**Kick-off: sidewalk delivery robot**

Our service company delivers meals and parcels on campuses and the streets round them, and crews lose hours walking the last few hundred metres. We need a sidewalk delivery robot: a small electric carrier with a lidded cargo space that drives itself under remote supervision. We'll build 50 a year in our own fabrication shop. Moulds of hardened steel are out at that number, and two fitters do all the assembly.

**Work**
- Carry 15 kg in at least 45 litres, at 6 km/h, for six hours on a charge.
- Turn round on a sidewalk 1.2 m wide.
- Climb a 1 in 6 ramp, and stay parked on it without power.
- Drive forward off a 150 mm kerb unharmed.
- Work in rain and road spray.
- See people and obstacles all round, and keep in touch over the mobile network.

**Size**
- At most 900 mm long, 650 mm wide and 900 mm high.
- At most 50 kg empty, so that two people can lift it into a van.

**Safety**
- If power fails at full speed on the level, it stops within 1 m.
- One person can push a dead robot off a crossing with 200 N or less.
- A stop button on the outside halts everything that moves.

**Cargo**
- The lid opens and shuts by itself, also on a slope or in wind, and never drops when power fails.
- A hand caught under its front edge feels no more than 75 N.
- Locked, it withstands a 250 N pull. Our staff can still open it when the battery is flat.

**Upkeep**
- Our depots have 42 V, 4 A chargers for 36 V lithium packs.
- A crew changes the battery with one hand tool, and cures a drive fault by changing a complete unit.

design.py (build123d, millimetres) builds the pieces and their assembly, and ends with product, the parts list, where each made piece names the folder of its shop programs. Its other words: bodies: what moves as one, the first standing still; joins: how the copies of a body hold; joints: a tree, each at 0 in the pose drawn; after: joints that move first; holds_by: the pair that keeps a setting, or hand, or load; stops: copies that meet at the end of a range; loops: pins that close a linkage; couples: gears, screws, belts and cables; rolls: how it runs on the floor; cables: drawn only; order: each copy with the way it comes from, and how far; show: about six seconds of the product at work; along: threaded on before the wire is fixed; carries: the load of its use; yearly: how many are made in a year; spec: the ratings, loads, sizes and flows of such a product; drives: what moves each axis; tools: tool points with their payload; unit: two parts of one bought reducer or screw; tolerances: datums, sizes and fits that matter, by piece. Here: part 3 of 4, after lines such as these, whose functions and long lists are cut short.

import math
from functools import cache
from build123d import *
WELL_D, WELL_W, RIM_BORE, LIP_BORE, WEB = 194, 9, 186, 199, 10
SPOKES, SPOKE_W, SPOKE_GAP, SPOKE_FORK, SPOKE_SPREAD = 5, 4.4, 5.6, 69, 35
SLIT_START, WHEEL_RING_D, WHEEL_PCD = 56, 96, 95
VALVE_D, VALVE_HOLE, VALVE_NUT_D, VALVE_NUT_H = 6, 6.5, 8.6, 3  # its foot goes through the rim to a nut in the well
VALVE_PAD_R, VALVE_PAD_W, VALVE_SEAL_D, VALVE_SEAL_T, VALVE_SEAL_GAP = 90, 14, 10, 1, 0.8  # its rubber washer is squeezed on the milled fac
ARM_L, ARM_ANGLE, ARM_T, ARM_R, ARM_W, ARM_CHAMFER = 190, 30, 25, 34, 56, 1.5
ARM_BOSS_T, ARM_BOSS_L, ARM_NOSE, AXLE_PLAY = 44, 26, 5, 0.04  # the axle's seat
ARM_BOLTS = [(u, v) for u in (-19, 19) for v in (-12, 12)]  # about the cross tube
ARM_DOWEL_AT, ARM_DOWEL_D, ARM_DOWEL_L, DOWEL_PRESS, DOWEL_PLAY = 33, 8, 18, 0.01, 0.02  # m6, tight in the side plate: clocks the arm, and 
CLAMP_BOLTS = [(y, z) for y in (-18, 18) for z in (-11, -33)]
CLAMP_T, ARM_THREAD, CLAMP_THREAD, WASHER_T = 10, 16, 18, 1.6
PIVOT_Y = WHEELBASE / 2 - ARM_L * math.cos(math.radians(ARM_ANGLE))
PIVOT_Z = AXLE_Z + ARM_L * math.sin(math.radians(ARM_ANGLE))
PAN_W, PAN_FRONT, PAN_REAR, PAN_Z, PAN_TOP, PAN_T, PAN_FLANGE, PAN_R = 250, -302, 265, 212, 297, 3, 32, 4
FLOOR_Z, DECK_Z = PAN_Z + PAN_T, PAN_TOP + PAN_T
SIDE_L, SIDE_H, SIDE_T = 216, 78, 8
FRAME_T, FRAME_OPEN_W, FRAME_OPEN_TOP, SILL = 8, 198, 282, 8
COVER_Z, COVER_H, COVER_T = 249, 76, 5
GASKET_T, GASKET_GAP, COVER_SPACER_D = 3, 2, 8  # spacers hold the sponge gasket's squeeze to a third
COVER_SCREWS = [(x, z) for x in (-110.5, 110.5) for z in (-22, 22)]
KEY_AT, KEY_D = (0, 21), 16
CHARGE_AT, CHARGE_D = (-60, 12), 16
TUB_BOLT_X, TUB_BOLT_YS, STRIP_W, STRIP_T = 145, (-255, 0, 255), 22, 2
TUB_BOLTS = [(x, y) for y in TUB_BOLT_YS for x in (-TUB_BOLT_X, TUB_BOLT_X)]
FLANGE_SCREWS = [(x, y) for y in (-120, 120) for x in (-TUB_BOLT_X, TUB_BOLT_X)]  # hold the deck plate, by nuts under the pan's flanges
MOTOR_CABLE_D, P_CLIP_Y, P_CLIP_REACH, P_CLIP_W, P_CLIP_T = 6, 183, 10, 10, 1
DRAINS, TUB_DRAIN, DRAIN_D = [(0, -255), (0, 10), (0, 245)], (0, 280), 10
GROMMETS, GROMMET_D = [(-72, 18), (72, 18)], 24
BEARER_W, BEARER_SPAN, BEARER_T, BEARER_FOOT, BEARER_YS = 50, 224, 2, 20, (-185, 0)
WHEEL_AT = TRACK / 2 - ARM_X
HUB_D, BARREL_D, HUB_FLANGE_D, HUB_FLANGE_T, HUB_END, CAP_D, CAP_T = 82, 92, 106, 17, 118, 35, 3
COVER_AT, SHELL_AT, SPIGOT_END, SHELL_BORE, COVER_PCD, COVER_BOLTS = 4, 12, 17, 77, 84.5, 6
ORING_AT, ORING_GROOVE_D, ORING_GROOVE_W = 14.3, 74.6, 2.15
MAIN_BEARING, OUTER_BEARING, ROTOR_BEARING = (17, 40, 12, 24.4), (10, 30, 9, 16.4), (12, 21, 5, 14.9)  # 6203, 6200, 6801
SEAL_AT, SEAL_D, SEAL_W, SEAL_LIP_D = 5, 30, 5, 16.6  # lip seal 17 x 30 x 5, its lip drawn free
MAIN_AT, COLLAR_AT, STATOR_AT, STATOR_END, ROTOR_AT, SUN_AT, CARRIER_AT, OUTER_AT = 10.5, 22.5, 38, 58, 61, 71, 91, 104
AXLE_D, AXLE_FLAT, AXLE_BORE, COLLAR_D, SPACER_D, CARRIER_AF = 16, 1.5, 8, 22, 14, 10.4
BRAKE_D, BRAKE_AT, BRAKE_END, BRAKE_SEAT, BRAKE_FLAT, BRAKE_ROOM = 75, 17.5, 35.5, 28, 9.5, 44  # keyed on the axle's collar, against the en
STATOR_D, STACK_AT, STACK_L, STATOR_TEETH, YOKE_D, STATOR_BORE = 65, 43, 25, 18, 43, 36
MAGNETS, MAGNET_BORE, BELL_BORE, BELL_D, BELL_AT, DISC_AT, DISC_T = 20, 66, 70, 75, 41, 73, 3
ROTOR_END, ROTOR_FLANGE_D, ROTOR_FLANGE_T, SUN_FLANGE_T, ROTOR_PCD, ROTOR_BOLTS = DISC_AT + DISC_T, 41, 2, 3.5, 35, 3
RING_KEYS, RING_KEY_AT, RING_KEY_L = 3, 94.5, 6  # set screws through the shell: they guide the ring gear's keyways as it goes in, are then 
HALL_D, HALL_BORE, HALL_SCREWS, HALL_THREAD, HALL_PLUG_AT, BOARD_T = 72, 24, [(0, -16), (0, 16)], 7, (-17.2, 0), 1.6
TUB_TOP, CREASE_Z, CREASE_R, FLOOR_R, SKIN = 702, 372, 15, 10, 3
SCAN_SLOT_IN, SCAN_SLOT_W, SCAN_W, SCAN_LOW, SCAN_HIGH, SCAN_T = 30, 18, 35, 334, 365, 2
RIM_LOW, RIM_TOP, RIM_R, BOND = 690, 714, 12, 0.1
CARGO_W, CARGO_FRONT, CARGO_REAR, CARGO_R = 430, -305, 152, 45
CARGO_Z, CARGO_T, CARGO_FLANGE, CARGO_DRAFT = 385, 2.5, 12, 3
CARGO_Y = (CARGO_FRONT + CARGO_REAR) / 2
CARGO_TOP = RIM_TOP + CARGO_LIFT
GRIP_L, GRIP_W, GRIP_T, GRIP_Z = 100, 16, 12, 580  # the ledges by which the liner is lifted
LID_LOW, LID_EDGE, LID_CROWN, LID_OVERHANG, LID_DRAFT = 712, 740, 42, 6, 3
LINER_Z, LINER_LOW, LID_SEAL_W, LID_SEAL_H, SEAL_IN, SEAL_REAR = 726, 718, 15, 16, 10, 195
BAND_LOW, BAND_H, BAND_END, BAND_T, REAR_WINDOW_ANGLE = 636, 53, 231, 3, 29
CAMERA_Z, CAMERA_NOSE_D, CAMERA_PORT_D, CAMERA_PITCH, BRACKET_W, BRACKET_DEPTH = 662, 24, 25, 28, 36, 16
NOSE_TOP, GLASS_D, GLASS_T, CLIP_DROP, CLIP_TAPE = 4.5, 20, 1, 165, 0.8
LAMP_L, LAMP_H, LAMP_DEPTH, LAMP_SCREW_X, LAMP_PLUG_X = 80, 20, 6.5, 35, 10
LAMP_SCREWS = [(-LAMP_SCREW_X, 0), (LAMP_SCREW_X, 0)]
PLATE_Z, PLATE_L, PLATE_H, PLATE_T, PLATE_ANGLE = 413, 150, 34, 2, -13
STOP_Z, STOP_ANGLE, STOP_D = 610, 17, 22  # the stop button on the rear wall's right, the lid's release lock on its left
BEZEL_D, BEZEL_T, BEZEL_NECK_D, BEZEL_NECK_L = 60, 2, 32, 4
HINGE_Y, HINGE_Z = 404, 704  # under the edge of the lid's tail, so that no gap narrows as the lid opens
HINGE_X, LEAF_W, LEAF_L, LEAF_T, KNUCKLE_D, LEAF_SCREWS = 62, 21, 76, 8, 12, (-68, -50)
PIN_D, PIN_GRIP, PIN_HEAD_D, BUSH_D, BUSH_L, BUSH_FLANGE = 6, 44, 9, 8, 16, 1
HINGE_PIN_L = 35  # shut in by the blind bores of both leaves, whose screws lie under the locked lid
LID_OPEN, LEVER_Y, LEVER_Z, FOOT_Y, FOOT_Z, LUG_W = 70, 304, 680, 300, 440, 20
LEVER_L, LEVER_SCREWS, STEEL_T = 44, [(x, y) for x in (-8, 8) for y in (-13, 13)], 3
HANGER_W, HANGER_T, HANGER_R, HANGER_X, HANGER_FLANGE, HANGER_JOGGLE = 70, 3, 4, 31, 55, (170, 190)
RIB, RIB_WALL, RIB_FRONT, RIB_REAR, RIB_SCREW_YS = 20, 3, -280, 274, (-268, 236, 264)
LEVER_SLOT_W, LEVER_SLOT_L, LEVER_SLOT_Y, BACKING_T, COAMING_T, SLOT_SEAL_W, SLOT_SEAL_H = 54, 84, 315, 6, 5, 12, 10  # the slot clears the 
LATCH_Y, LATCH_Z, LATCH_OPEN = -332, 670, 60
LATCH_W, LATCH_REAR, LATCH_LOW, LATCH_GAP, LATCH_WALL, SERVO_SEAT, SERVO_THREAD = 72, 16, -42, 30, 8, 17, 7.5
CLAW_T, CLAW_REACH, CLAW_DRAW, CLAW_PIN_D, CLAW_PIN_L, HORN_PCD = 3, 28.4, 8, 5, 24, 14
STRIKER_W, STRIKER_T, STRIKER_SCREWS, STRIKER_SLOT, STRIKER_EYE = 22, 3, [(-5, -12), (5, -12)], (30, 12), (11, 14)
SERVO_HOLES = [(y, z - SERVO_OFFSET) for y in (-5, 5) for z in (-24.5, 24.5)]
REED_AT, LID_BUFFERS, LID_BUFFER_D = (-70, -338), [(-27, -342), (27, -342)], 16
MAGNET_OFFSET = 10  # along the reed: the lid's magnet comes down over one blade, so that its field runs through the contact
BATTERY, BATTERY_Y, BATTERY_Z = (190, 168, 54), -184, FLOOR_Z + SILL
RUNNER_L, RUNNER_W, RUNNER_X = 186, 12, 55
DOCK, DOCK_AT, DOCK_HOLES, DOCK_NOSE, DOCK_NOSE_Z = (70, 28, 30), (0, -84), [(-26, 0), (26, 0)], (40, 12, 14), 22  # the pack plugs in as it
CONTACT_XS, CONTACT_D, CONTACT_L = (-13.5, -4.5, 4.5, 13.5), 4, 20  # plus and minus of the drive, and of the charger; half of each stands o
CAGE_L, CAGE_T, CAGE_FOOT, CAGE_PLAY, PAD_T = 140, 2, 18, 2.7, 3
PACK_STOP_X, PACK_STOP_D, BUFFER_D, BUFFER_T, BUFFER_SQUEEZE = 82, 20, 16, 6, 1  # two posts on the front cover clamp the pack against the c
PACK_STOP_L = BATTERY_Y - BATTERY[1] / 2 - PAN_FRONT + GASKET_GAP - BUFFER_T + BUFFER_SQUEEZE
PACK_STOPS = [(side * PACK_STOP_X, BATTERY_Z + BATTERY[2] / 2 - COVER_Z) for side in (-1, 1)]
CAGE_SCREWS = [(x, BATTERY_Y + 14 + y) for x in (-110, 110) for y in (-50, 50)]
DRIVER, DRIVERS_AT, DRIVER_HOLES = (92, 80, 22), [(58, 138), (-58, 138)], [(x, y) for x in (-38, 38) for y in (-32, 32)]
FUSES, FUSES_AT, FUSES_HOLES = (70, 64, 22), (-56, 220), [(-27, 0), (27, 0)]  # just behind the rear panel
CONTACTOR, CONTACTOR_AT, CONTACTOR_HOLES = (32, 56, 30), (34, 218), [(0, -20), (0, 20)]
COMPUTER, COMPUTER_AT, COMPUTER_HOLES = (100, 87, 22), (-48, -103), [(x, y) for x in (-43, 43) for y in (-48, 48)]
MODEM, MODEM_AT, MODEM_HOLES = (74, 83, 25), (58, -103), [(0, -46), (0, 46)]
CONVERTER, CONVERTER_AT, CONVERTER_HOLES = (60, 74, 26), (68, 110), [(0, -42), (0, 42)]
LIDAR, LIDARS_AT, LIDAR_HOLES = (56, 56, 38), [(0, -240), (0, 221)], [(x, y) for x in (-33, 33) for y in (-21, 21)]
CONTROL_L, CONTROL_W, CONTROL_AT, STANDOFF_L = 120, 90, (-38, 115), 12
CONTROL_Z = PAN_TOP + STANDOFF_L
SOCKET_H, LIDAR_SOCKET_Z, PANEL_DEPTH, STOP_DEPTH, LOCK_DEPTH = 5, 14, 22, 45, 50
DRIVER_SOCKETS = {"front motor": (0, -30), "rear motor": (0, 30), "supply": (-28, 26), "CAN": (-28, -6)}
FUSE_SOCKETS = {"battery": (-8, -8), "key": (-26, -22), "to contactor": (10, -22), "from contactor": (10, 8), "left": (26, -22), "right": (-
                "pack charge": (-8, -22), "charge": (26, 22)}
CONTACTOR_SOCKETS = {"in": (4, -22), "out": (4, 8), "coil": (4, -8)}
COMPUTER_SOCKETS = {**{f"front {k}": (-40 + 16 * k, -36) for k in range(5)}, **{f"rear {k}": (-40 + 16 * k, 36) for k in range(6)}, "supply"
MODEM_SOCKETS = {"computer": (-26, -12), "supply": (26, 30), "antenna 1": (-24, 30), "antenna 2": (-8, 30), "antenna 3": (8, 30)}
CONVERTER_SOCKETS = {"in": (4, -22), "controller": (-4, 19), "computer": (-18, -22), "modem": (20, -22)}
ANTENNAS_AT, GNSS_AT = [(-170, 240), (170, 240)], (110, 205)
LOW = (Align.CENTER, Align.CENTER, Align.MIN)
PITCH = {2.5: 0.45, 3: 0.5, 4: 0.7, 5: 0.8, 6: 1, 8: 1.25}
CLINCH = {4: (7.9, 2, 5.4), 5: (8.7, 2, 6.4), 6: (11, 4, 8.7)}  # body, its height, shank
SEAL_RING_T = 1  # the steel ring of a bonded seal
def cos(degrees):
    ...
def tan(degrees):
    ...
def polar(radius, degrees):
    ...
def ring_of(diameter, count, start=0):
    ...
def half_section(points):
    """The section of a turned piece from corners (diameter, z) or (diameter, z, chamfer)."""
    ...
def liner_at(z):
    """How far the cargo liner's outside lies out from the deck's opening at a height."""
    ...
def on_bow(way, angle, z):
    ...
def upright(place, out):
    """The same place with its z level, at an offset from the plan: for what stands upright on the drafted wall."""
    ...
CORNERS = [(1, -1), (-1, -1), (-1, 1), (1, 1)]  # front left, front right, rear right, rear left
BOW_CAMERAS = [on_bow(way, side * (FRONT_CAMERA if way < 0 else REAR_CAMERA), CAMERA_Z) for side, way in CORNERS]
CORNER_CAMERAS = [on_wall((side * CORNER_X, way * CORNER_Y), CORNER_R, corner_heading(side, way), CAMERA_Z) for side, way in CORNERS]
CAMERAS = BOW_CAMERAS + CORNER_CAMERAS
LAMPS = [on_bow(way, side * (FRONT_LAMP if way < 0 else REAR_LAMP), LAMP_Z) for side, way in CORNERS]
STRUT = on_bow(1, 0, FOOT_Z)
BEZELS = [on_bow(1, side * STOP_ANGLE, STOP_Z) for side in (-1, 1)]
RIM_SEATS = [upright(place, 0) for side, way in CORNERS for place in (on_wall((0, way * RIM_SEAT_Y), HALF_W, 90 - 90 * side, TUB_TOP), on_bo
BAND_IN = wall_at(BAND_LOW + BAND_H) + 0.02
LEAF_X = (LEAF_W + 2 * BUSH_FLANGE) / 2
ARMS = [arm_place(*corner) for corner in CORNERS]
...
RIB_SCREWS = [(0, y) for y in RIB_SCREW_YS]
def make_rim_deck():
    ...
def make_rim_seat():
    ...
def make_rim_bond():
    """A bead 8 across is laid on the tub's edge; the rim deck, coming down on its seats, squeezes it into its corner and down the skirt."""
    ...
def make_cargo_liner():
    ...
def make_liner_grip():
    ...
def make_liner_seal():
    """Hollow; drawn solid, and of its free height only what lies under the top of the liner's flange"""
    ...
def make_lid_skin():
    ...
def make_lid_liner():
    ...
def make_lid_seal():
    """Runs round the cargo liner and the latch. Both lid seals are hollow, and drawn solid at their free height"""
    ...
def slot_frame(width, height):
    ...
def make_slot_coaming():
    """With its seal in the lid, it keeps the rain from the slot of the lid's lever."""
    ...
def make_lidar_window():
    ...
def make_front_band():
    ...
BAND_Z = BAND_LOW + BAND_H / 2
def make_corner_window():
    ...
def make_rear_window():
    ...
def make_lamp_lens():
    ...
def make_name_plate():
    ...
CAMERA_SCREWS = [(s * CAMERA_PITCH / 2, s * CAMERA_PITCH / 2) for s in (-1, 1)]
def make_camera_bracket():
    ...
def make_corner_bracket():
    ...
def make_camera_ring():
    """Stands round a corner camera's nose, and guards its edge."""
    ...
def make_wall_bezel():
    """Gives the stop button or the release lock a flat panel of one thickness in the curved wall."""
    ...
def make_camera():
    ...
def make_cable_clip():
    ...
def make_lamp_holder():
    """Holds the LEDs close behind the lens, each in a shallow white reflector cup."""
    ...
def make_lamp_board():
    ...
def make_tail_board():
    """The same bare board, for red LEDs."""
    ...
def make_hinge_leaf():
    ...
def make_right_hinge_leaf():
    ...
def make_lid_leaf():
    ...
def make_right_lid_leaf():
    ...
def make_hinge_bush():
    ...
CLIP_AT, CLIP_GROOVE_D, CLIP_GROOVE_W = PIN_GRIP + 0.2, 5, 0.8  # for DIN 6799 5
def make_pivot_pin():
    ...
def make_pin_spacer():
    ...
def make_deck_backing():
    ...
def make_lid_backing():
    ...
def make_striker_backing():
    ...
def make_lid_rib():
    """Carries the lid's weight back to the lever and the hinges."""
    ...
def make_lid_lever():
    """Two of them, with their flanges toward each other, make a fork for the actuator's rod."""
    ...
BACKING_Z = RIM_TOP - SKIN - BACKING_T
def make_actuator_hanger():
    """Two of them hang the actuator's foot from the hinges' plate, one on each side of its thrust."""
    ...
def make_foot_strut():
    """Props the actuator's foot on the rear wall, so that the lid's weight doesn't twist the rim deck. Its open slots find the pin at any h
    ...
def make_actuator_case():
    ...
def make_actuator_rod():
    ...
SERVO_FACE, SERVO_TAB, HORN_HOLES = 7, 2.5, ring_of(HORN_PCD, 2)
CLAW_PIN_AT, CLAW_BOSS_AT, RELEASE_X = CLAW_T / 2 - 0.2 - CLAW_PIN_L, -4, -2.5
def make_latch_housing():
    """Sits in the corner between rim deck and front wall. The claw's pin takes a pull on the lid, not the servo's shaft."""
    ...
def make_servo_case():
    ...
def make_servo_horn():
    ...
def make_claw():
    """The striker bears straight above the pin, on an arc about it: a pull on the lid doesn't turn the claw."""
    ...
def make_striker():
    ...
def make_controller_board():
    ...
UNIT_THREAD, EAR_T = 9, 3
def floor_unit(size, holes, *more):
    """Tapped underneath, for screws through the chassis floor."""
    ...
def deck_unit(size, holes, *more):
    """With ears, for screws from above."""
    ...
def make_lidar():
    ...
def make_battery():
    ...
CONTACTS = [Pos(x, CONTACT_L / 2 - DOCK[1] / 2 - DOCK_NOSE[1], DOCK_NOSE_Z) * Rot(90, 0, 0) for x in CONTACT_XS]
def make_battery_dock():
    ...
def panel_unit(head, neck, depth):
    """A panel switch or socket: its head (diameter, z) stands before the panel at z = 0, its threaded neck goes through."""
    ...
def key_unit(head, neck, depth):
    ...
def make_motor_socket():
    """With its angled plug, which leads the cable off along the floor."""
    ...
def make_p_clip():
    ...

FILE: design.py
def make_drain():
    """A rubber duckbill that snaps into a floor 3 thick: water goes out, spray doesn't come in."""
    with BuildPart() as drain:
        revolve(half_section([(0, -12), (4, -12), (DRAIN_D + 2.5, -1), (DRAIN_D + 2.5, 0), (DRAIN_D + 0.3, 0), (DRAIN_D + 0.3, PAN_T), (DRAIN_D + 4, PAN_T), (DRAIN_D + 3, PAN_T + 0.8),
                              (DRAIN_D - 3, PAN_T + 0.8), (DRAIN_D - 3, -2), (0, -11)]), Axis.Z)
    return drain.part


def hexagon_nut(thread, across, height):
    with BuildPart() as nut:
        with BuildSketch():
            RegularPolygon(across / 2, 6, major_radius=False)
            Circle(thread / 2, mode=Mode.SUBTRACT)
        extrude(amount=height)
    return nut.part


def make_grommet():
    with BuildPart() as grommet:
        bore, lip = GROMMET_D - 4, GROMMET_D + 3
        revolve(half_section([(bore, -2), (lip, -2, 1), (lip, 0), (GROMMET_D, 0), (GROMMET_D, PAN_T), (lip, PAN_T), (lip, PAN_T + 2, 1), (bore, PAN_T + 2)]), Axis.Z)
    return grommet.part


def block(length, width, height):
    with BuildPart() as part:
        with BuildSketch():
            RectangleRounded(length, width, 2)
        extrude(amount=height)
    return part.part


def disc(diameter, height):
    with BuildPart() as part:
        Cylinder(diameter / 2, height, align=LOW)
    return part.part


def o_ring(bore, cord):
    with BuildPart() as ring:
        Torus((bore + cord) / 2, cord / 2)
    return ring.part


# ---------------------------------------------------------------- fasteners

def screw(d, length, head, key):
    """A socket screw; head: its section from the bearing face up."""
    top = head[-1][1]
    with BuildPart() as part:
        revolve(half_section([(0, -length), (d, -length, d / 10), (d, 0), *head, (0, top)]), Axis.Z)
        with BuildSketch(Plane.XY.offset(top)):
            RegularPolygon(key / 2, 6, major_radius=False)
        extrude(amount=-0.6 * top, mode=Mode.SUBTRACT)
    return part.part


def cap_screw(d, length):  # ISO 4762
    across, key = {2.5: (4.5, 2), 5: (8.5, 4), 6: (10, 5), 8: (13, 6)}[d]
    return screw(d, length, [(across, 0), (across, d, d / 10)], key)


def button_screw(d, length):  # ISO 7380
    across, key = {3: (5.7, 2), 4: (7.6, 2.5), 5: (9.5, 3), 6: (10.5, 4)}[d]
    return screw(d, length, [(across, 0), (across, 0.08 * d), (0.8 * across, 0.35 * d), (0.45 * across, 0.55 * d)], key)


def countersunk_screw(d, length):  # ISO 10642
    with BuildPart() as part:
        revolve(half_section([(0, -length), (d, -length, d / 10), (d, -0.62 * d), (2.24 * d, 0), (0, 0)]), Axis.Z)
        with BuildSketch():
            RegularPolygon(0.625 * d / 2, 6, major_radius=False)
        extrude(amount=-0.45 * d, mode=Mode.SUBTRACT)
    return part.part


def tapping_screw(d, length):
    return screw(d, length, [(1.9 * d, 0), (1.9 * d, 0.47 * d), (1.25 * d, 0.83 * d)], 1.5)


def set_screw(d, length):  # ISO 4026
    with BuildPart() as part:
        revolve(half_section([(0, -length), (d, -length, 0.35), (d, 0), (0, 0)]), Axis.Z)
        with BuildSketch():
            RegularPolygon(d / 4, 6, major_radius=False)
        extrude(amount=-2, mode=Mode.SUBTRACT)
    return part.part


def dowel(d, length):  # ISO 2338
    with BuildPart() as pin:
        revolve(half_section([(0, 0), (d, 0, d / 10), (d, length, d / 10), (0, length)]), Axis.Z)
    return pin.part


def bonded_seal(d):
    """A steel ring with a rubber lip, drawn as high as the free lip."""
    return bush(d, {4: 7, 5: 10, 6: 10}[d], SEAL_RING_T + 0.25)


def clinch_nut(d):
    body, height, shank = CLINCH[d]
    with BuildPart() as nut:
        revolve(half_section([(d, -0.9), (shank, -0.9), (shank, 0), (body, 0), (body, height), (d, height)]), Axis.Z)
    return nut.part


def e_clip():
    with BuildPart() as clip:
        with BuildSketch():
            Circle(11 / 2)
            Circle(CLIP_GROOVE_D / 2, mode=Mode.SUBTRACT)
            Rectangle(4.1, 11, align=(Align.CENTER, Align.MIN), mode=Mode.SUBTRACT)
        extrude(amount=0.7)
    return clip.part


# ---------------------------------------------------------------- places

FLIP = Rot(180, 0, 0)
FRONT = Plane((0, PAN_FRONT, COVER_Z), x_dir=(1, 0, 0), z_dir=(0, -1, 0)).location
REAR = Plane((0, PAN_REAR, COVER_Z), x_dir=(-1, 0, 0), z_dir=(0, 1, 0)).location
PANEL = GASKET_GAP + COVER_T
PANEL_SEAL = 0.8  # of a 1 mm washer, as squeezed
PANEL_UNITS = [end * Pos(*at, PANEL + PANEL_SEAL) for end, at in ((FRONT, KEY_AT), (REAR, CHARGE_AT))]
STOP, LOCK = [bezel * Pos(0, 0, BEZEL_T + PANEL_SEAL) for bezel in BEZELS]
MOTOR_SOCKETS = [Pos(*at, PAN_Z - PANEL_SEAL) * FLIP * Rot(0, 0, 90 + 90 * way) for at, (_, way) in zip(INLETS, CORNERS)]
P_CLIPS = [Pos(*at, PAN_Z) * FLIP * Rot(0, 0, 90 - 90 * side) for at, (side, _) in zip(P_CLIP_SCREWS, CORNERS)]
CLAMPS = [arm * Plane.YZ.offset(AXLE_D / 2 - AXLE_FLAT).location for arm in ARMS]
ACTUATOR_TILT = math.degrees(math.atan2(LEVER_Y - FOOT_Y, LEVER_Z - FOOT_Z))
ACTUATOR = Pos(0, FOOT_Y, FOOT_Z) * Rot(-ACTUATOR_TILT, 0, 0) * Rot(0, 0, 180)
LATCH = Pos(0, LATCH_Y, LATCH_Z)
LIDARS = [Pos(*at, DECK_Z) * Rot(0, 0, turn) for at, turn in zip(LIDARS_AT, (0, 180))]
CAGE_PADS = [Pos(0, BATTERY_Y, BATTERY_Z) * place for place in (Pos(0, 10, BATTERY[2] + CAGE_PLAY) * FLIP, *[Pos(side * (BATTERY[0] / 2 + CAGE_PLAY), 10, BATTERY[2] / 2) * Rot(0, -90 * side, 0) for side in (-1, 1)])]
HALL_AT = STATOR_AT - BOARD_T
VALVES = [hub * Pos(0, 0, WHEEL_AT) * Rot(0, 0, VALVE_ANGLE) * Pos(WELL_D / 2, 0, 0) * Rot(0, 90, 0) for hub in HUBS]
TUB_FLOOR, LID_PLATES = DECK_Z + SKIN, LINER_Z + SKIN + BOND
RIB_Z = LID_PLATES + BACKING_T
GRIP_X = CARGO_W / 2 + liner_at(GRIP_Z) - CARGO_T / cos(CARGO_DRAFT)
GRIPS = [Pos(0, CARGO_Y, GRIP_Z) * Rot(0, 0, turn) * Pos(-GRIP_X, 0, 0) * Rot(0, -CARGO_DRAFT, 0) for turn in (0, 180)]
BEARERS = [(0, y) for y in BEARER_YS]


def along_x(x, y, z, side=1):
    return Plane((x, y, z), x_dir=(0, side, 0), z_dir=(side, 0, 0)).location


PINS = [along_x(-PIN_GRIP / 2, y, z) for y, z in ((FOOT_Y, FOOT_Z), (LEVER_Y, LEVER_Z))]

if __name__ == "__main__":
    copies = lambda shape, places: [place * shape for place in places]
    on_axles = lambda shape, z=0: [arm * Pos(0, 0, z) * shape for arm in ARMS]
    on_hubs = lambda shape, z=0: [hub * Pos(0, 0, z) * shape for hub in HUBS]
    pattern = lambda frames, points, z=0, turn=Location(): [frame * Pos(*at, z) * turn for frame in frames for at in points]
    level = lambda points, z, turn=Location(): pattern([Location()], points, z, turn)
    rotor_bearings = [arm * Pos(0, 0, ROTOR_AT + k * ROTOR_BEARING[2]) for arm in ARMS for k in range(2)]
    panel_nuts = [place * Pos(0, 0, -COVER_T - PANEL_SEAL) * FLIP for place in PANEL_UNITS]
    lenses = [upright(place, BAND_IN) for place in LAMPS]
    lens, bezel, panel_nut = make_lamp_lens(), make_wall_bezel(), hexagon_nut(KEY_D, 19, 3)
    arm_bolts = pattern([arm * Pos(-ARM_L, 0, 0) for arm in ARMS], ARM_BOLTS, -ARM_T - SIDE_T - PAN_T, FLIP)
    under_heads = level(FLOOR_SCREWS, PAN_Z, FLIP) + pattern([FRONT, REAR], COVER_SCREWS, PANEL)

    assembly = Compound(children=[
        Pos(0, 0, PAN_Z) * make_chassis_pan(),  # Chassis pan-1
        *copies(make_end_frame(), [end * Pos(0, 0, -FRAME_T) for end in (FRONT, REAR)]),  # End frame
        *copies(clinch_nut(4), level(FLANGE_SCREWS, PAN_TOP - PAN_T, FLIP)),  # Flange nut
        *copies(make_cross_tube(), [along_x(0, way * PIVOT_Y, PIVOT_Z) for way in (-1, 1)]),  # Cross tube
        *copies(make_side_plate(), [along_x(side * PAN_W / 2, 0, PIVOT_Z, side) for side in (1, -1)]),  # Side plate
        *copies(dowel(ARM_DOWEL_D + DOWEL_PRESS, ARM_DOWEL_L), pattern(ARMS, [(ARM_DOWEL_AT - ARM_L, 0)], -ARM_T - SIDE_T)),  # Arm dowel
        *on_axles(make_wheel_arm()),  # Wheel arm
        *copies(bush(8.4, 16, WASHER_T), arm_bolts),  # Arm washer
        *copies(cap_screw(8, 25), [place * Pos(0, 0, WASHER_T) for place in arm_bolts]),  # Arm screw
        *copies(make_clamp_plate(), CLAMPS),  # Clamp plate
        *copies(cap_screw(8, 25), pattern(CLAMPS, CLAMP_BOLTS, CLAMP_T)),  # Clamp screw
        *on_axles(make_axle()),  # Axle
        *on_axles(make_axle_bush(), -ARM_BOSS_T),  # Axle bush
        *on_axles(make_slot_grommet()),  # Slot grommet
        *on_axles(make_stator_core()),  # Stator core
        *on_axles(make_stator_winding()),  # Stator winding
        *on_axles(make_hall_board(), HALL_AT),  # Hall board
        *copies(cap_screw(2.5, 6), pattern(ARMS, HALL_SCREWS, HALL_AT, FLIP)),  # Hall screw
        *on_axles(make_brake_body()),  # Brake body
        *on_hubs(make_brake_disc()),  # Brake disc
        *on_axles(make_rotor_hub()),  # Rotor hub
        *on_axles(make_rotor_bell()),  # Rotor bell
        *on_axles(make_magnet_ring()),  # Magnet ring
        *copies(inner_ring(ROTOR_BEARING), rotor_bearings),  # Rotor bearing inner
        *copies(outer_ring(ROTOR_BEARING), rotor_bearings),  # Rotor bearing outer
        *on_axles(make_axle_spacer(), SUN_AT),  # Axle spacer
        *on_axles(make_sun_gear()),  # Sun gear

        *copies(button_screw(3, 8), pattern(ARMS, ROTOR_SCREWS, DISC_AT - ROTOR_FLANGE_T, FLIP)),  # Rotor screw
        *on_axles(make_planet_carrier()),  # Planet carrier
        *on_hubs(make_ring_gear()),  # Ring gear
        *on_axles(inner_ring(OUTER_BEARING), OUTER_AT),  # Outer bearing inner
        *on_hubs(outer_ring(OUTER_BEARING), OUTER_AT),  # Outer bearing outer
        *on_axles(inner_ring(MAIN_BEARING), MAIN_AT),  # Main bearing inner
        *on_hubs(outer_ring(MAIN_BEARING), MAIN_AT),  # Main bearing outer
        *on_hubs(make_lip_seal(), SEAL_AT),  # Lip seal
        *on_axles(make_v_ring()),  # V ring
        *on_hubs(make_hub_shell()),  # Hub shell
        *copies(set_screw(3, RING_KEY_L), [hub * place * Pos(0, 0, -BOND) for hub in HUBS for place in RING_KEY_PLACES]),  # Ring screw
        *on_hubs(make_motor_cover()),  # Motor cover
        *on_hubs(o_ring(74.3, 1.5), ORING_AT),  # Cover O ring
        *copies(button_screw(3, 16), pattern(HUBS, ring_of(COVER_PCD, COVER_BOLTS), COVER_AT, FLIP)),  # Motor screw
        *on_hubs(make_hub_cap(), HUB_END - CAP_T),  # Hub cap
        *on_hubs(make_wheel(), WHEEL_AT),  # Wheel
        *on_hubs(make_tyre(), WHEEL_AT),  # Tyre
        *copies(make_valve(), VALVES),  # Valve
        *copies(bush(VALVE_D, VALVE_SEAL_D, VALVE_SEAL_T), pattern(VALVES, [(0, 0)], -VALVE_SEAT)),  # Valve seal
        *copies(bush(VALVE_D, VALVE_NUT_D, VALVE_NUT_H), VALVES),  # Valve nut
        *copies(cap_screw(5, 20), pattern(HUBS, ring_of(WHEEL_PCD, SPOKES), WHEEL_AT + WEB / 2)),  # Wheel screw
        *copies(make_motor_socket(), MOTOR_SOCKETS),  # Motor socket
        *copies(make_p_clip(), P_CLIPS),  # P clip
        *copies(button_screw(4, 6), [clip * Pos(0, 0, 2 * P_CLIP_T) for clip in P_CLIPS]),  # Clip screw
        *copies(make_drain(), level(DRAINS, PAN_Z) + level([TUB_DRAIN], DECK_Z)),  # Drain
        *copies(floor_unit(DRIVER, DRIVER_HOLES, DRIVER_SOCKETS, (6, 44, 8)), level(DRIVERS_AT, FLOOR_Z)),  # Motor driver
        Pos(*DOCK_AT, FLOOR_Z) * make_battery_dock(),  # Battery dock-1
        *copies(dowel(CONTACT_D, CONTACT_L), [Pos(*DOCK_AT, FLOOR_Z) * place for place in CONTACTS]),  # Dock contact
        Pos(*FUSES_AT, FLOOR_Z) * floor_unit(FUSES, FUSES_HOLES, FUSE_SOCKETS),  # Fuse block-1
        Pos(*CONTACTOR_AT, FLOOR_Z) * floor_unit(CONTACTOR, CONTACTOR_HOLES, CONTACTOR_SOCKETS),  # Contactor-1
        Pos(0, BATTERY_Y, FLOOR_Z) * make_battery_cage(),  # Battery cage-1
        *copies(clinch_nut(4), level(CAGE_SCREWS, FLOOR_Z + CAGE_T)),  # Cage nut
        *copies(bonded_seal(4), under_heads),  # Screw seal
        *copies(button_screw(4, 8), level(FLOOR_SCREWS, PAN_Z - SEAL_RING_T, FLIP)),  # Floor screw
        *copies(block(20, 110, PAD_T), CAGE_PADS),  # Cage pad
        *copies(make_battery_runner(), [Pos(side * RUNNER_X, PAN_FRONT + FRAME_T + 1 + RUNNER_L / 2, FLOOR_Z) for side in (-1, 1)]),  # Battery runner
        Pos(0, BATTERY_Y, BATTERY_Z) * make_battery(),  # Battery-1
        *copies(make_cover_gasket(), pattern([FRONT, REAR], [(0, 0)], GASKET_GAP - GASKET_T)),  # Cover gasket
        *copies(bush(4.3, COVER_SPACER_D, GASKET_GAP), pattern([FRONT, REAR], COVER_SCREWS)),  # Cover spacer
        FRONT * Pos(0, 0, GASKET_GAP) * make_front_cover(),  # Front cover-1
        REAR * Pos(0, 0, GASKET_GAP) * make_rear_panel(),  # Rear panel-1
        *copies(button_screw(4, 16), pattern([FRONT, REAR], COVER_SCREWS, PANEL + SEAL_RING_T)),  # Cover screw
        *copies(make_battery_stop(), pattern([FRONT], PACK_STOPS, GASKET_GAP, FLIP)),  # Battery stop
        *copies(disc(BUFFER_D, BUFFER_T), pattern([FRONT], PACK_STOPS, GASKET_GAP - PACK_STOP_L, FLIP)),  # Battery buffer
        PANEL_UNITS[0] * key_unit(19, KEY_D, PANEL_DEPTH),  # Key switch-1
        PANEL_UNITS[1] * panel_unit([(20, 0), (20, 3), (15, 3), (15, 9, 0.5)], CHARGE_D, PANEL_DEPTH),  # Charge socket-1
        *copies(bush(KEY_D, KEY_D + 3, 1), [place * FLIP for place in PANEL_UNITS + MOTOR_SOCKETS]),  # Panel seal
        *copies(panel_nut, panel_nuts + level(INLETS, FLOOR_Z)),  # Panel nut
        Pos(0, 0, PAN_TOP) * make_deck_plate(),  # Deck plate-1
        *copies(countersunk_screw(4, 12), level(FLANGE_SCREWS, DECK_Z)),  # Flange screw
        *copies(make_grommet(), level(GROMMETS, PAN_TOP)),  # Grommet
        *copies(bush(3, 4.2, STANDOFF_L), level(STANDOFFS, PAN_TOP)),  # Standoff
        Pos(*CONTROL_AT, CONTROL_Z) * make_controller_board(),  # Controller board-1
        *copies(button_screw(3, 6), level(STANDOFFS, CONTROL_Z + BOARD_T)),  # Board screw
        Pos(*COMPUTER_AT, DECK_Z) * deck_unit(COMPUTER, COMPUTER_HOLES, COMPUTER_SOCKETS, (12, 52, 18)),  # Computer-1
        Pos(*MODEM_AT, DECK_Z) * deck_unit(MODEM, MODEM_HOLES, MODEM_SOCKETS),  # Modem-1
        Pos(*CONVERTER_AT, DECK_Z) * deck_unit(CONVERTER, CONVERTER_HOLES, CONVERTER_SOCKETS, (9, 22, 6)),  # Converter-1
        *copies(make_lidar(), LIDARS),  # Lidar
        *copies(button_screw(3, 6), level(DECK_SCREWS, DECK_Z + EAR_T)),  # Deck screw
        Pos(0, 0, TUB_TOP) * make_tub(),  # Tub-1
        *copies(make_cargo_bearer(), level(BEARERS, TUB_FLOOR)),  # Cargo bearer
        *copies(clinch_nut(5), level(BEARERS, CARGO_Z - BEARER_T, FLIP)),  # Bearer nut
        *copies(make_nut_strip(), [Pos(side * TUB_BOLT_X, 0, TUB_FLOOR) for side in (-1, 1)]),  # Nut strip
        *copies(clinch_nut(6), level(TUB_BOLTS, TUB_FLOOR + STRIP_T)),  # Strip nut
        *copies(bonded_seal(6), level(TUB_BOLTS, PAN_TOP - PAN_T, FLIP)),  # Bolt seal
        *copies(button_screw(6, 16), level(TUB_BOLTS, PAN_TOP - PAN_T - SEAL_RING_T, FLIP)),  # Tub bolt
        Pos(0, 0, BAND_LOW) * make_front_band(),  # Front band-1
        *copies(make_camera_ring(), [upright(place, BAND_IN + BAND_T) for place in CORNER_CAMERAS[:2]]),  # Camera ring
        *copies(make_corner_window(), [upright(place, BAND_IN) * Pos(0, BAND_Z - CAMERA_Z) for place in CORNER_CAMERAS[2:]]),  # Corner window
        upright(on_bow(1, 0, BAND_Z), BAND_IN) * make_rear_window(),  # Rear window-1
        *copies(make_lidar_window(), [Pos(0, 0, SCAN_LOW) * Rot(0, 0, turn) for turn in (0, 180)]),  # Lidar window
        on_bow(-1, PLATE_ANGLE, PLATE_Z) * Pos(0, 0, BOND) * make_name_plate(),  # Name plate-1
        *copies(lens, lenses[:2]),  # Head lens
        *copies(lens, lenses[2:]),  # Tail lens
        *copies(make_lamp_holder(), LAMPS),  # Lamp holder
        *copies(make_lamp_board(), pattern(LAMPS[:2], [(0, 0)], -LAMP_DEPTH - BOARD_T)),  # Lamp board
        *copies(make_tail_board(), pattern(LAMPS[2:], [(0, 0)], -LAMP_DEPTH - BOARD_T)),  # Tail board
        *copies(tapping_screw(2.2, 6.5), pattern(LAMPS, LAMP_SCREWS, -LAMP_DEPTH - BOARD_T, FLIP)),  # Lamp screw
        *copies(make_camera_bracket(), BOW_CAMERAS),  # Camera bracket
        *copies(make_corner_bracket(), CORNER_CAMERAS),  # Corner bracket
        *copies(make_camera(), pattern(CAMERAS, [(0, 0)], -BRACKET_DEPTH)),  # Camera
        *copies(tapping_screw(2.2, 6.5), pattern(CAMERAS, CAMERA_SCREWS, -BRACKET_DEPTH - BOARD_T, FLIP)),  # Camera screw
        *copies(disc(GLASS_D, GLASS_T), pattern(CAMERAS, [(0, 0)], NOSE_TOP - GLASS_T)),  # Camera glass
        *copies(make_cable_clip(), pattern(CAMERAS, [(0, -CLIP_DROP)], -SKIN - CLIP_TAPE, FLIP)),  # Cable clip
        BEZELS[0] * bezel,  # Stop bezel-1
        BEZELS[1] * bezel,  # Lock bezel-1
        STOP * panel_unit([(29, 0), (29, 9), (18, 9), (18, 16), (40, 16), (40, 27, 4)], STOP_D, STOP_DEPTH),  # Stop button-1
        LOCK * key_unit(29, STOP_D, LOCK_DEPTH),  # Release lock-1
        *copies(bush(STOP_D, STOP_D + 7, 1), [STOP * FLIP, LOCK * FLIP]),  # Stop seal
        *copies(hexagon_nut(STOP_D, 27, 5), pattern(BEZELS, [(0, 0)], -BEZEL_NECK_L, FLIP)),  # Stop nut
        *copies(make_rim_seat(), RIM_SEATS),  # Rim seat
        Pos(0, 0, RIM_LOW) * make_rim_deck(),  # Rim deck-1
        Pos(0, 0, RIM_LOW) * make_rim_bond(),  # Rim bond-1
        Pos(0, CARGO_Y, RIM_TOP) * make_liner_seal(),  # Liner seal-1
        Pos(0, CARGO_Y, CARGO_TOP) * make_cargo_liner(),  # Cargo liner-1
        *copies(make_liner_grip(), GRIPS),  # Liner grip
        *copies(bonded_seal(5), level(BEARERS, CARGO_Z + CARGO_T)),  # Liner washer
        *copies(button_screw(5, 10), level(BEARERS, CARGO_Z + CARGO_T + SEAL_RING_T)),  # Liner screw
        *copies(block(22, 100, 3), level(ANTENNAS_AT, RIM_TOP - SKIN, FLIP)),  # Mobile antenna
        Pos(*GNSS_AT, RIM_TOP - SKIN) * FLIP * block(38, 38, 12),  # Satellite antenna-1
        Pos(*REED_AT, RIM_TOP - SKIN) * FLIP * block(23, 14, 6),  # Lid switch-1
        Pos(0, LEVER_SLOT_Y, RIM_TOP) * make_slot_coaming(),  # Slot coaming-1
        Pos(0, 0, BACKING_Z) * make_deck_backing(),  # Deck backing-1
        *copies(make_actuator_hanger(), [Pos(0, FOOT_Y, FOOT_Z) * Rot(0, 0, turn) for turn in (0, 180)]),  # Actuator hanger
        *copies(button_screw(5, 8), level(DECK_HANGER_SCREWS, BACKING_Z - HANGER_T, FLIP)),  # Hanger screw
        STRUT * make_foot_strut(),  # Foot strut-1
        Pos(HINGE_X - LEAF_X, HINGE_Y, HINGE_Z) * make_hinge_leaf(),  # Hinge leaf-1
        Pos(LEAF_X - HINGE_X, HINGE_Y, HINGE_Z) * make_right_hinge_leaf(),  # Right hinge leaf-1
        Pos(HINGE_X + LEAF_X, HINGE_Y, HINGE_Z) * make_lid_leaf(),  # Lid leaf-1
        Pos(-HINGE_X - LEAF_X, HINGE_Y, HINGE_Z) * make_right_lid_leaf(),  # Right lid leaf-1
        *copies(make_hinge_bush(), [along_x(side * (HINGE_X + k * BUSH_FLANGE), HINGE_Y, HINGE_Z, side * k) for k in (-1, 1) for side in (-1, 1)]),  # Hinge bush
        *copies(dowel(PIN_D, HINGE_PIN_L), [along_x(side * (HINGE_X - HINGE_PIN_L / 2), HINGE_Y, HINGE_Z, side) for side in (-1, 1)]),  # Hinge pin
        *copies(button_screw(5, 16), level(DECK_HINGE_SCREWS, RIM_TOP + LEAF_T) + level(LID_HINGE_SCREWS, LINER_Z - LEAF_T, FLIP)),  # Hinge screw
        *copies(make_pivot_pin(), PINS),  # Pivot pin
        *copies(e_clip(), [pin * Pos(0, 0, CLIP_AT + 0.05) for pin in PINS]),  # Pin clip
        *copies(make_pin_spacer(), [along_x(side * (LUG_W / 2 + 0.1), LEVER_Y, LEVER_Z, side) for side in (-1, 1)]),  # Pin spacer
        ACTUATOR * make_actuator_case(),  # Actuator case-1
        ACTUATOR * make_actuator_rod(),  # Actuator rod-1
        LATCH * make_latch_housing(),  # Latch housing-1
        LATCH * along_x(CLAW_PIN_AT, 0, 0) * dowel(CLAW_PIN_D, CLAW_PIN_L),  # Claw pin-1
        LATCH * make_servo_case(),  # Servo case-1
        LATCH * make_servo_horn(),  # Servo horn-1
        *copies(tapping_screw(2.9, 9.5), pattern([LATCH * along_x(SERVO_SEAT + SERVO_TAB, 0, 0)], SERVO_HOLES)),  # Servo screw
        LATCH * along_x(-CLAW_T / 2, 0, 0) * make_claw(),  # Claw-1
        *copies(button_screw(3, 6), pattern([LATCH * along_x(-CLAW_T / 2, 0, 0)], HORN_HOLES, 0, FLIP)),  # Claw screw
        Pos(0, 0, LID_LOW) * make_lid_skin(),  # Lid skin-1
        Pos(0, 0, LINER_LOW) * make_lid_liner(),  # Lid liner-1
        Pos(0, 0, LID_PLATES) * make_lid_backing(),  # Lid backing-1
        Pos(0, 0, LID_PLATES) * make_striker_backing(),  # Striker backing-1
        Pos(0, 0, RIB_Z + RIB / 2) * make_lid_rib(),  # Lid rib-1
        *copies(button_screw(5, 8), level(RIB_SCREWS, RIB_Z + RIB_WALL)),  # Rib screw
        *copies(make_lid_lever(), [Pos(0, LEVER_Y, LEVER_Z) * Rot(0, 0, turn) for turn in (0, 180)]),  # Lid lever
        *copies(button_screw(5, 12), level(LID_LEVER_SCREWS, LINER_Z - STEEL_T, FLIP)),  # Lever screw
        LATCH * make_striker(),  # Striker-1
        *copies(button_screw(4, 12), level(LID_STRIKER_SCREWS, LINER_Z - STRIKER_T, FLIP)),  # Striker screw
        Pos(0, 0, LINER_Z) * make_lid_seal(),  # Lid seal-1
        Pos(0, LEVER_SLOT_Y, LINER_Z) * FLIP * slot_frame(SLOT_SEAL_W, SLOT_SEAL_H),  # Slot seal-1
        Pos(*REED_AT, LINER_Z) * Pos(MAGNET_OFFSET, 0) * FLIP * disc(10, 5),  # Lid magnet-1
        *copies(disc(LID_BUFFER_D, LINER_Z - RIM_TOP), level(LID_BUFFERS, RIM_TOP)),  # Lid buffer
    ])


# ---------------------------------------------------------------- the product

def named(piece, *numbers):
    return [f"{piece}-{k}" for k in numbers]


def all_of(piece, count):
    return named(piece, *range(1, count + 1))


def share(piece, k, count):
    """The copies that belong to the k-th of several like groups."""
    return named(piece, *range((k - 1) * count + 1, k * count + 1))


def made(material, finish, *names):
    return {name: {"folder": name.lower().replace(" ", "_"), "material": material, "finish": finish} for name in names}


def standard(size, *names):
    return {name: {"bought": size, **({"finish": "zinc steel"} if size.startswith(("ISO", "DIN")) else {})} for name in names}


def bought(what, grams, finish, **more):
    return {"bought": what, "grams": grams, "finish": finish, **more}


def hub_bearing(name, number, *grams):
    """Ordered with C3 play, of which the outer ring's press takes about half."""
    return {f"{name} bearing {ring}": bought(f"ball bearing {number}-2RS C3", mass, "steel", material="bearing steel 100Cr6") for ring, mass in zip(("inner", "outer"), grams)}


def tapped(holes, d, depth=UNIT_THREAD, z=0):
    return [{"male": False, "d": d, "pitch": PITCH[d], "from": [x, y, z], "to": [x, y, z + depth]} for x, y in holes]


def neck(d, pitch, length, male):
    return [{"male": male, "d": d, "pitch": pitch, "from": [0, 0, 0], "to": [0, 0, -length if male else length]}]


def way_of(place, *direction):
    return list(Plane(place).from_local_coords(direction or (0, 0, 1)) - place.position)


def put(names, way=None, travel=40):
    return {"put": [names] if isinstance(names, str) else names, **({"from": list(way), "travel": travel} if way else {})}


def put_by(names, *moves):
    return {"put": [names] if isinstance(names, str) else names, "path": [list(move) for move in moves]}


def times(way, length):
    return [length * v for v in way]


def aside(name, steps, way, travel):
    return [{"group": name, "steps": steps}, put("@" + name, way, travel)]


UP, DOWN, LEFT, RIGHT, AHEAD, ASTERN = (0, 0, 1), (0, 0, -1), (1, 0, 0), (-1, 0, 0), (0, -1, 0), (0, 1, 0)
STATIONS = list(enumerate(["front left", "front right", "rear right", "rear left"], 1))
WHITE, BLACK_PAINT, BLACK, BRIGHT = "#f2f1f8 paint", "#141416 paint", "#101012 plastic", "aluminium"
STATOR = "wound stator 65 x 25, 18 slots, 36 V, 0.3 N m/A, 9 A peak, for an outer rotor"
GEARS = "planetary reducer set, stepped planets, module 0.8, 8.5:1, no clutch, flanged sun, carrier broached to H8, ring ground to h6 with a pilot and three flared keyways"
BRAKE = "spring-applied brake 75 x 18, 5 N m, freed by 12 V 8 W and held free by 2 W"
LINEAR = "linear actuator 12 V 3 A, pushes and pulls 300 N, 125 mm stroke, 20 mm/s, two-way load brake that slips at 450 N, potentiometer on the rod, end switches"
SERVO = "standard servo 5 V 1.8 N m, metal gears, with disc horn"
DECK_LEAVES, LID_LEAVES = ["Right hinge leaf-1", "Hinge leaf-1"], ["Right lid leaf-1", "Lid leaf-1"]
LID = ["Lid skin-1", "Lid liner-1", "Lid backing-1", "Striker backing-1", "Lid rib-1", *all_of("Lid lever", 2), "Striker-1", "Lid seal-1", "Slot seal-1", "Lid magnet-1", *LID_LEAVES, *named("Hinge bush", 3, 4),
       *named("Hinge screw", 5, 6, 7, 8), *all_of("Lever screw", 4), *all_of("Striker screw", 2), *all_of("Rib screw", len(RIB_SCREWS)), "Pivot pin-2", "Pin clip-2", *all_of("Pin spacer", 2)]


def motor_steps(k):
    """A motor wheel is built on its axle, then laid into its arm and clamped."""
    one = lambda *pieces: [f"{piece}-{k}" for piece in pieces]
    out, inward, along = way_of(ARMS[k - 1]), way_of(ARMS[k - 1], 0, 0, -1), way_of(ARMS[k - 1], 1, 0, 0)
    bearings = [put(named("Rotor bearing inner", j) + named("Rotor bearing outer", j), out) for j in (2 * k - 1, 2 * k)]
    rotor = [put(one("Rotor hub")), *bearings, put(one("Rotor bell"), out, 50), put(one("Sun gear"), out), put(share("Rotor screw", k, ROTOR_BOLTS), inward, 50), put(one("Magnet ring"), inward)]
    cover = [put(one("Motor cover")), put(one("Lip seal"), out), put(one("Main bearing inner", "Main bearing outer"), out), put(one("Cover O ring"), out)]
    valve = {"group": f"valve {k}", "steps": [put(one("Valve")), put(one("Valve seal"), way_of(VALVES[k - 1]), 20)]}
    wheel = [put(one("Wheel")), valve, put_by(f"@valve {k}", way_of(VALVES[k - 1], 0, 0, -12), times(out, 40)), put(one("Valve nut"), way_of(VALVES[k - 1]), 30), put(one("Tyre"), out, 60)]
    keys = [put(key, way_of(HUBS[k - 1] * place), 20) for key, place in zip(share("Ring screw", k, RING_KEYS), RING_KEY_PLACES)]
    shell = [put(one("Hub shell")), put(one("Outer bearing inner", "Outer bearing outer"), inward, 110), *keys, put(one("Planet carrier", "Ring gear"), inward, 110)]
    motor = [put(one("Axle")), put(one("Slot grommet"), along, 20), put(one("Stator core", "Stator winding"), out, 90), put(one("Hall board"), inward, 90), put(share("Hall screw", k, 2), inward, 90),
             put(one("Brake body", "Brake disc"), inward, 90), *aside(f"rotor {k}", rotor, out, 90), put(one("Axle spacer"), out, 50),
             *aside(f"shell {k}", shell, out, 110), *aside(f"cover {k}", cover, inward, 80),
             put(share("Motor screw", k, COVER_BOLTS), inward, 70), put(one("V ring"), inward, 60), put(one("Axle bush"), inward), put(one("Hub cap"), out),
             *aside(f"wheel {k}", wheel, out, 100), put(share("Wheel screw", k, SPOKES), out, 90)]
    return [*aside(f"motor {k}", motor, along, 250), put(one("Clamp plate"), along, 60), put(share("Clamp screw", k, 4), along, 60), put(one("P clip"), DOWN), put(one("Clip screw"), DOWN)]


def inside_wall(names, place):
    return put_by(names, way_of(place, 0, 0, -30), times(UP, 80))


def deck_steps():
    steps = [put("Deck plate-1"), put(all_of("Standoff", 6), DOWN), put(all_of("Grommet", 2), UP), put("Controller board-1", UP), put(all_of("Board screw", 6), UP)]
    return steps + [put(["Computer-1", "Modem-1", "Converter-1", *all_of("Lidar", 2)], UP, 70), put(all_of("Deck screw", len(DECK_SCREWS)), UP, 70)]


def tub_steps():
    steps = [put("Tub-1"), put("Front band-1", AHEAD, 160), put("Rear window-1", ASTERN), put("Name plate-1", AHEAD, 60), put(all_of("Lidar window", 2), DOWN, 80)]
    steps += [put(f"Corner window-{k}", way_of(place), 80) for k, place in enumerate(CORNER_CAMERAS[2:], 1)]
    steps += [*aside("strips", [put(all_of("Nut strip", 2)), put(all_of("Strip nut", len(TUB_BOLTS)), UP)], UP, 420), put(f"Drain-{len(DRAINS) + 1}", UP, 420),
              *aside("bearers", [put(all_of("Cargo bearer", 2)), put(all_of("Bearer nut", 2), DOWN, 90)], UP, 420)]
    for k, (name, unit, place) in enumerate((("Stop", "Stop button-1", STOP), ("Lock", "Release lock-1", LOCK)), 1):
        out = way_of(place)
        steps += aside(f"bezel {k}", [put(f"{name} bezel-1"), put(f"Stop seal-{k}", out), put(unit, out, 60), put(f"Stop nut-{k}", times(out, -1), 60)], out, 80)
    for k, place in enumerate(CAMERAS, 1):
        back = way_of(place, 0, 0, -1)
        camera = [put(f"Camera bracket-{k}" if k <= 4 else f"Corner bracket-{k - 4}"), put(f"Camera glass-{k}", way_of(place)), put(f"Camera-{k}", back), put(share("Camera screw", k, 2), back)]
        steps += [put_by(f"Cable clip-{k}", times(back, 30), times(UP, 240)), {"group": f"camera {k}", "steps": camera}, inside_wall(f"@camera {k}", place)]
    for k, place in enumerate(LAMPS, 1):
        back = way_of(place, 0, 0, -1)
        lamp = [put(f"Lamp holder-{k}"), put(f"Lamp board-{k}" if k <= 2 else f"Tail board-{k - 2}", back), put(share("Lamp screw", k, 2), back)]
        steps += [{"group": f"lamp {k}", "steps": lamp}, inside_wall(f"@lamp {k}", place), put(f"Head lens-{k}" if k <= 2 else f"Tail lens-{k - 2}", way_of(place))]
    return steps + [put(f"Camera ring-{k}", way_of(place)) for k, place in enumerate(CORNER_CAMERAS[:2], 1)]


def hinge_steps(k, outboard):
    """The two leaves are pushed together over their pin, and go onto the lid as one."""
    inboard = times(outboard, -1)
    deck_leaf = aside(f"leaf {k}", [put(DECK_LEAVES[k - 1]), put(f"Hinge bush-{k}", outboard)], inboard, 40)
    return aside(f"hinge {k}", [put(LID_LEAVES[k - 1]), put(f"Hinge bush-{k + 2}", inboard), put(f"Hinge pin-{k}", inboard), *deck_leaf], DOWN, 40)

def with_lid_up(step):
    return {**step, "aside": {name: [0, 0, 450] for name in LID}}


def top_steps():
    """Deck, latch, lid and lid drive are built as one, where all of them can be reached from below."""
    lid = [put("Lid liner-1"), put(["Lid backing-1", "Striker backing-1"], UP), put("Lid rib-1", UP), put(all_of("Rib screw", len(RIB_SCREWS)), UP),
           *hinge_steps(1, RIGHT), *hinge_steps(2, LEFT), put(named("Hinge screw", 5, 6, 7, 8), DOWN),
           put([*all_of("Lid lever", 2), "Striker-1", "Lid seal-1", "Slot seal-1", "Lid magnet-1"], DOWN, 50), put(all_of("Lever screw", 4) + all_of("Striker screw", 2), DOWN, 100), put("Lid skin-1", UP, 60)]
    steps = [put("Rim deck-1"), put(["Slot coaming-1", "Liner seal-1", *all_of("Lid buffer", 2)], UP), put(["Deck backing-1", "Satellite antenna-1", "Lid switch-1", *all_of("Mobile antenna", 2)], DOWN),
             *aside("latch", [put("Latch housing-1"), put("Claw pin-1", RIGHT)], DOWN, 60), *aside("lid", lid, UP, 90), with_lid_up(put(named("Hinge screw", 1, 2, 3, 4), UP))]
    claw = {**put_by("Claw-1", times(LEFT, 4), times(DOWN, 20), times(AHEAD, 90)), "turn": {"at": [0, LATCH_Y, LATCH_Z], "axis": LEFT, "angle": LATCH_OPEN}}
    steps += [claw, put(["Servo case-1", "Servo horn-1"], LEFT, 60), put(all_of("Servo screw", 4), LEFT, 50), put(all_of("Claw screw", 2), RIGHT)]
    steps += [put(["Actuator case-1", "Actuator rod-1"], DOWN, 340), put(all_of("Pin spacer", 2), (0, 0.7, -0.7), 60), put_by("Pivot pin-2", times(RIGHT, 55), times(DOWN, 340)), put("Pin clip-2", DOWN, 340)]
    return steps + [put("Actuator hanger-1", LEFT, 80), put("Actuator hanger-2", RIGHT, 80), put(all_of("Hanger screw", 4), DOWN, 290), put("Pivot pin-1", RIGHT, 60), put("Pin clip-1", DOWN)]


def body_steps():
    """The top is lowered onto its seats, into the fresh bead. The strut goes in through the floor's opening, slides up on the actuator's pin, and is bonded where it meets the wall."""
    strut = put_by("Foot strut-1", way_of(STRUT, 0, -20, 0), (0, -10, -22), times(AHEAD, 120), times(DOWN, 160))
    return [*tub_steps(), put(all_of("Rim seat", len(RIM_SEATS)), UP), {"put": ["Rim bond-1"], "in_place": "poured"}, *aside("top", top_steps(), UP, 360), strut]


def liner_steps():
    """The lid is lifted: the body's leads are plugged in through the cargo opening, and the liner shuts it."""
    liner = {"group": "liner", "steps": [put("Cargo liner-1"), put(all_of("Liner grip", 2), UP, 60)]}
    return [liner, *[with_lid_up(put_by(names, times(UP, 350), times(AHEAD, 600))) for names in ("@liner", all_of("Liner washer", 2), all_of("Liner screw", 2))]]


def cover_steps(k, name, steps, way):
    seals = named("Screw seal", *range(len(FLOOR_SCREWS) + 4 * k - 3, len(FLOOR_SCREWS) + 4 * k + 1))
    steps = [*steps, put(f"Cover gasket-{k}", times(way, -1), 70), put(share("Cover spacer", k, 4), times(way, -1))]
    return [*aside(name, steps, way, 130), put(seals, way, 100), put(share("Cover screw", k, 4), way, 100)]


def order():
    steps = [put("Chassis pan-1"), put(all_of("End frame", 2), UP, 90), put(all_of("Flange nut", 4), DOWN, 90), put(all_of("Cross tube", 2), LEFT, 320), put("Side plate-1", LEFT, 50), put("Side plate-2", RIGHT, 50)]
    for k, _ in STATIONS:
        arm = ARMS[k - 1]
        steps += [put(f"Arm dowel-{k}", way_of(arm), 60), put(f"Wheel arm-{k}", way_of(arm), 60)]
        for four in (share("Arm washer", k, 4), share("Arm screw", k, 4)):
            steps += [put_by(pair, way_of(arm, 0, 0, -36), (0, 15 * way * CORNERS[k - 1][1], 0), times(UP, 90)) for pair, way in ((four[:2], -1), (four[2:], 1))]
    steps += [put(named("Panel seal", 3, 4, 5, 6), DOWN), put(all_of("Motor socket", 4), DOWN), put(named("Panel nut", 3, 4, 5, 6), UP, 90)]
    steps += [step for k, _ in STATIONS for step in motor_steps(k)]
    dock = [put("Battery dock-1"), put(all_of("Dock contact", 4), AHEAD)]
    cage = [put("Battery cage-1"), put(all_of("Cage nut", 4), UP, 70), put(all_of("Cage pad", 3), DOWN, 70)]
    steps += [put([*all_of("Motor driver", 2), "Fuse block-1", "Contactor-1", *all_of("Battery runner", 2), *all_of("Drain", len(DRAINS))], UP, 100), *aside("dock", dock, UP, 100), *aside("cage", cage, UP, 90)]
    steps += [put(all_of(piece, len(FLOOR_SCREWS)), DOWN) for piece in ("Screw seal", "Floor screw")]
    rear = [put("Rear panel-1"), put("Panel seal-2", ASTERN), put("Charge socket-1", ASTERN, 60), put("Panel nut-2", AHEAD, 60)]
    steps += [*cover_steps(2, "rear panel", rear, ASTERN), *aside("deck", deck_steps(), UP, 60), put(all_of("Flange screw", 4), UP, 70), *aside("body", body_steps(), UP, 100)]
    steps += [put(all_of(piece, len(TUB_BOLTS)), DOWN, 200) for piece in ("Bolt seal", "Tub bolt")]
    front = [put("Front cover-1"), put("Panel seal-1", AHEAD), put("Key switch-1", AHEAD), put(["Panel nut-1", *all_of("Battery stop", 2)], ASTERN), put(all_of("Battery buffer", 2), ASTERN)]
    return [*steps, put("Battery-1", AHEAD, 300), *cover_steps(1, "front cover", front, AHEAD), *liner_steps()]


def motor_joins(k):
    pairs = [("Stator core", "Axle", "press"), ("Magnet ring", "Rotor bell", "glue"), ("Slot grommet", "Axle", "glue"), ("Ring gear", "Hub shell", "press"),
             ("Main bearing outer", "Motor cover", "press"), ("Outer bearing outer", "Hub shell", "press"),
             ("Brake body", "Axle", "press"), ("V ring", "Axle", "press"), ("Axle bush", "Axle", "press"), ("Lip seal", "Motor cover", "press"), ("Hub cap", "Hub shell", "glue"),
             ("Tyre", "Wheel", "press")]  # its beads are tight on their seats, and its air holds them there
    joins = [[f"{a}-{k}", f"{b}-{k}", how] for a, b, how in pairs]
    return joins + fixed_to(f"Rotor hub-{k}", "press", share("Rotor bearing outer", k, 2))


def fixed_to(base, how, names):
    return [[name, base, how] for name in names]


def wheel_bodies(k, name):
    wheel = [f"{piece}-{k}" for piece in ("Hub shell", "Motor cover", "Cover O ring", "Lip seal", "Brake disc", "Ring gear", "Main bearing outer", "Outer bearing outer", "Hub cap", "Wheel", "Tyre", "Valve", "Valve seal", "Valve nut")]
    rotor = [f"{piece}-{k}" for piece in ("Rotor hub", "Rotor bell", "Magnet ring", "Sun gear")]
    screws = share("Motor screw", k, COVER_BOLTS) + share("Wheel screw", k, SPOKES) + share("Ring screw", k, RING_KEYS)
    return {f"{name} wheel": wheel + screws, f"{name} rotor": rotor + share("Rotor bearing outer", k, 2) + share("Rotor screw", k, ROTOR_BOLTS)}


def lead(d, points, finish="black rubber", end_on="frame"):
    """A cable laid through corner points, each corner rounded to 3.4 diameters."""
    corners = [Vector(*p) for p in points]
    ways = [(b - a).normalized() for a, b in zip(corners, corners[1:])]
    through = [(corners[0], ways[0])]
    for corner, before, after in zip(corners[1:], ways, ways[1:]):
        leg = 3.4 * d * tan(before.get_angle(after) / 2)
        through += [(corner - before * leg, before), (corner + after * leg, after)]
    through = [["frame", [round(v, 2) for v in at], [round(v, 4) for v in way]] for at, way in through + [(corners[-1], ways[-1])]]
    through[-1][0] = end_on
    return {"d": d, "finish": finish, "through": through}


def socket(at, size, sockets, name, floor):
    return at[0] + sockets[name][0], at[1] + sockets[name][1], floor + size[2] + SOCKET_H


def arch(start, z, *rest):
    """Up from a socket to a height, level through places, and upright to the end."""
    return [start, (*start[:2], z), *[(*at, z) for at in rest[:-1]], (*rest[-1][:2], z), rest[-1]]


def motor_leads():
    """From the motor cable's end in the axle, out through the slot: three phases through the Hall board's notch to the coils, and a lead each to the board and the brake."""
    coils = [(*polar(YOKE_D / 2 + 0.3, k * 360 / STATOR_TEETH), STACK_AT - 1.7) for k in (-1, 0, 1)]
    phases = [(1.5, [(-1.2, y, COLLAR_AT), (-1.2, y, 32.3), (12, y, 34.4), coil], "red rubber") for y, coil in zip((-1.6, 0, 1.6), coils)]
    level = lambda *points: [(*points[0], COLLAR_AT), *[(*point, 31.2) for point in points]]
    to_board = level((1.2, -1), (17, -1), (17, -10), (4, -19.5), (-10, -17)) + [(HALL_PLUG_AT[0], y, HALL_AT - 1.2) for y in (-9, -3)]
    return [*phases, (1.6, to_board, "black rubber"), (1.5, level((1.2, 1), (14, 1), polar(BRAKE_ROOM / 2, 12)), "blue rubber")]
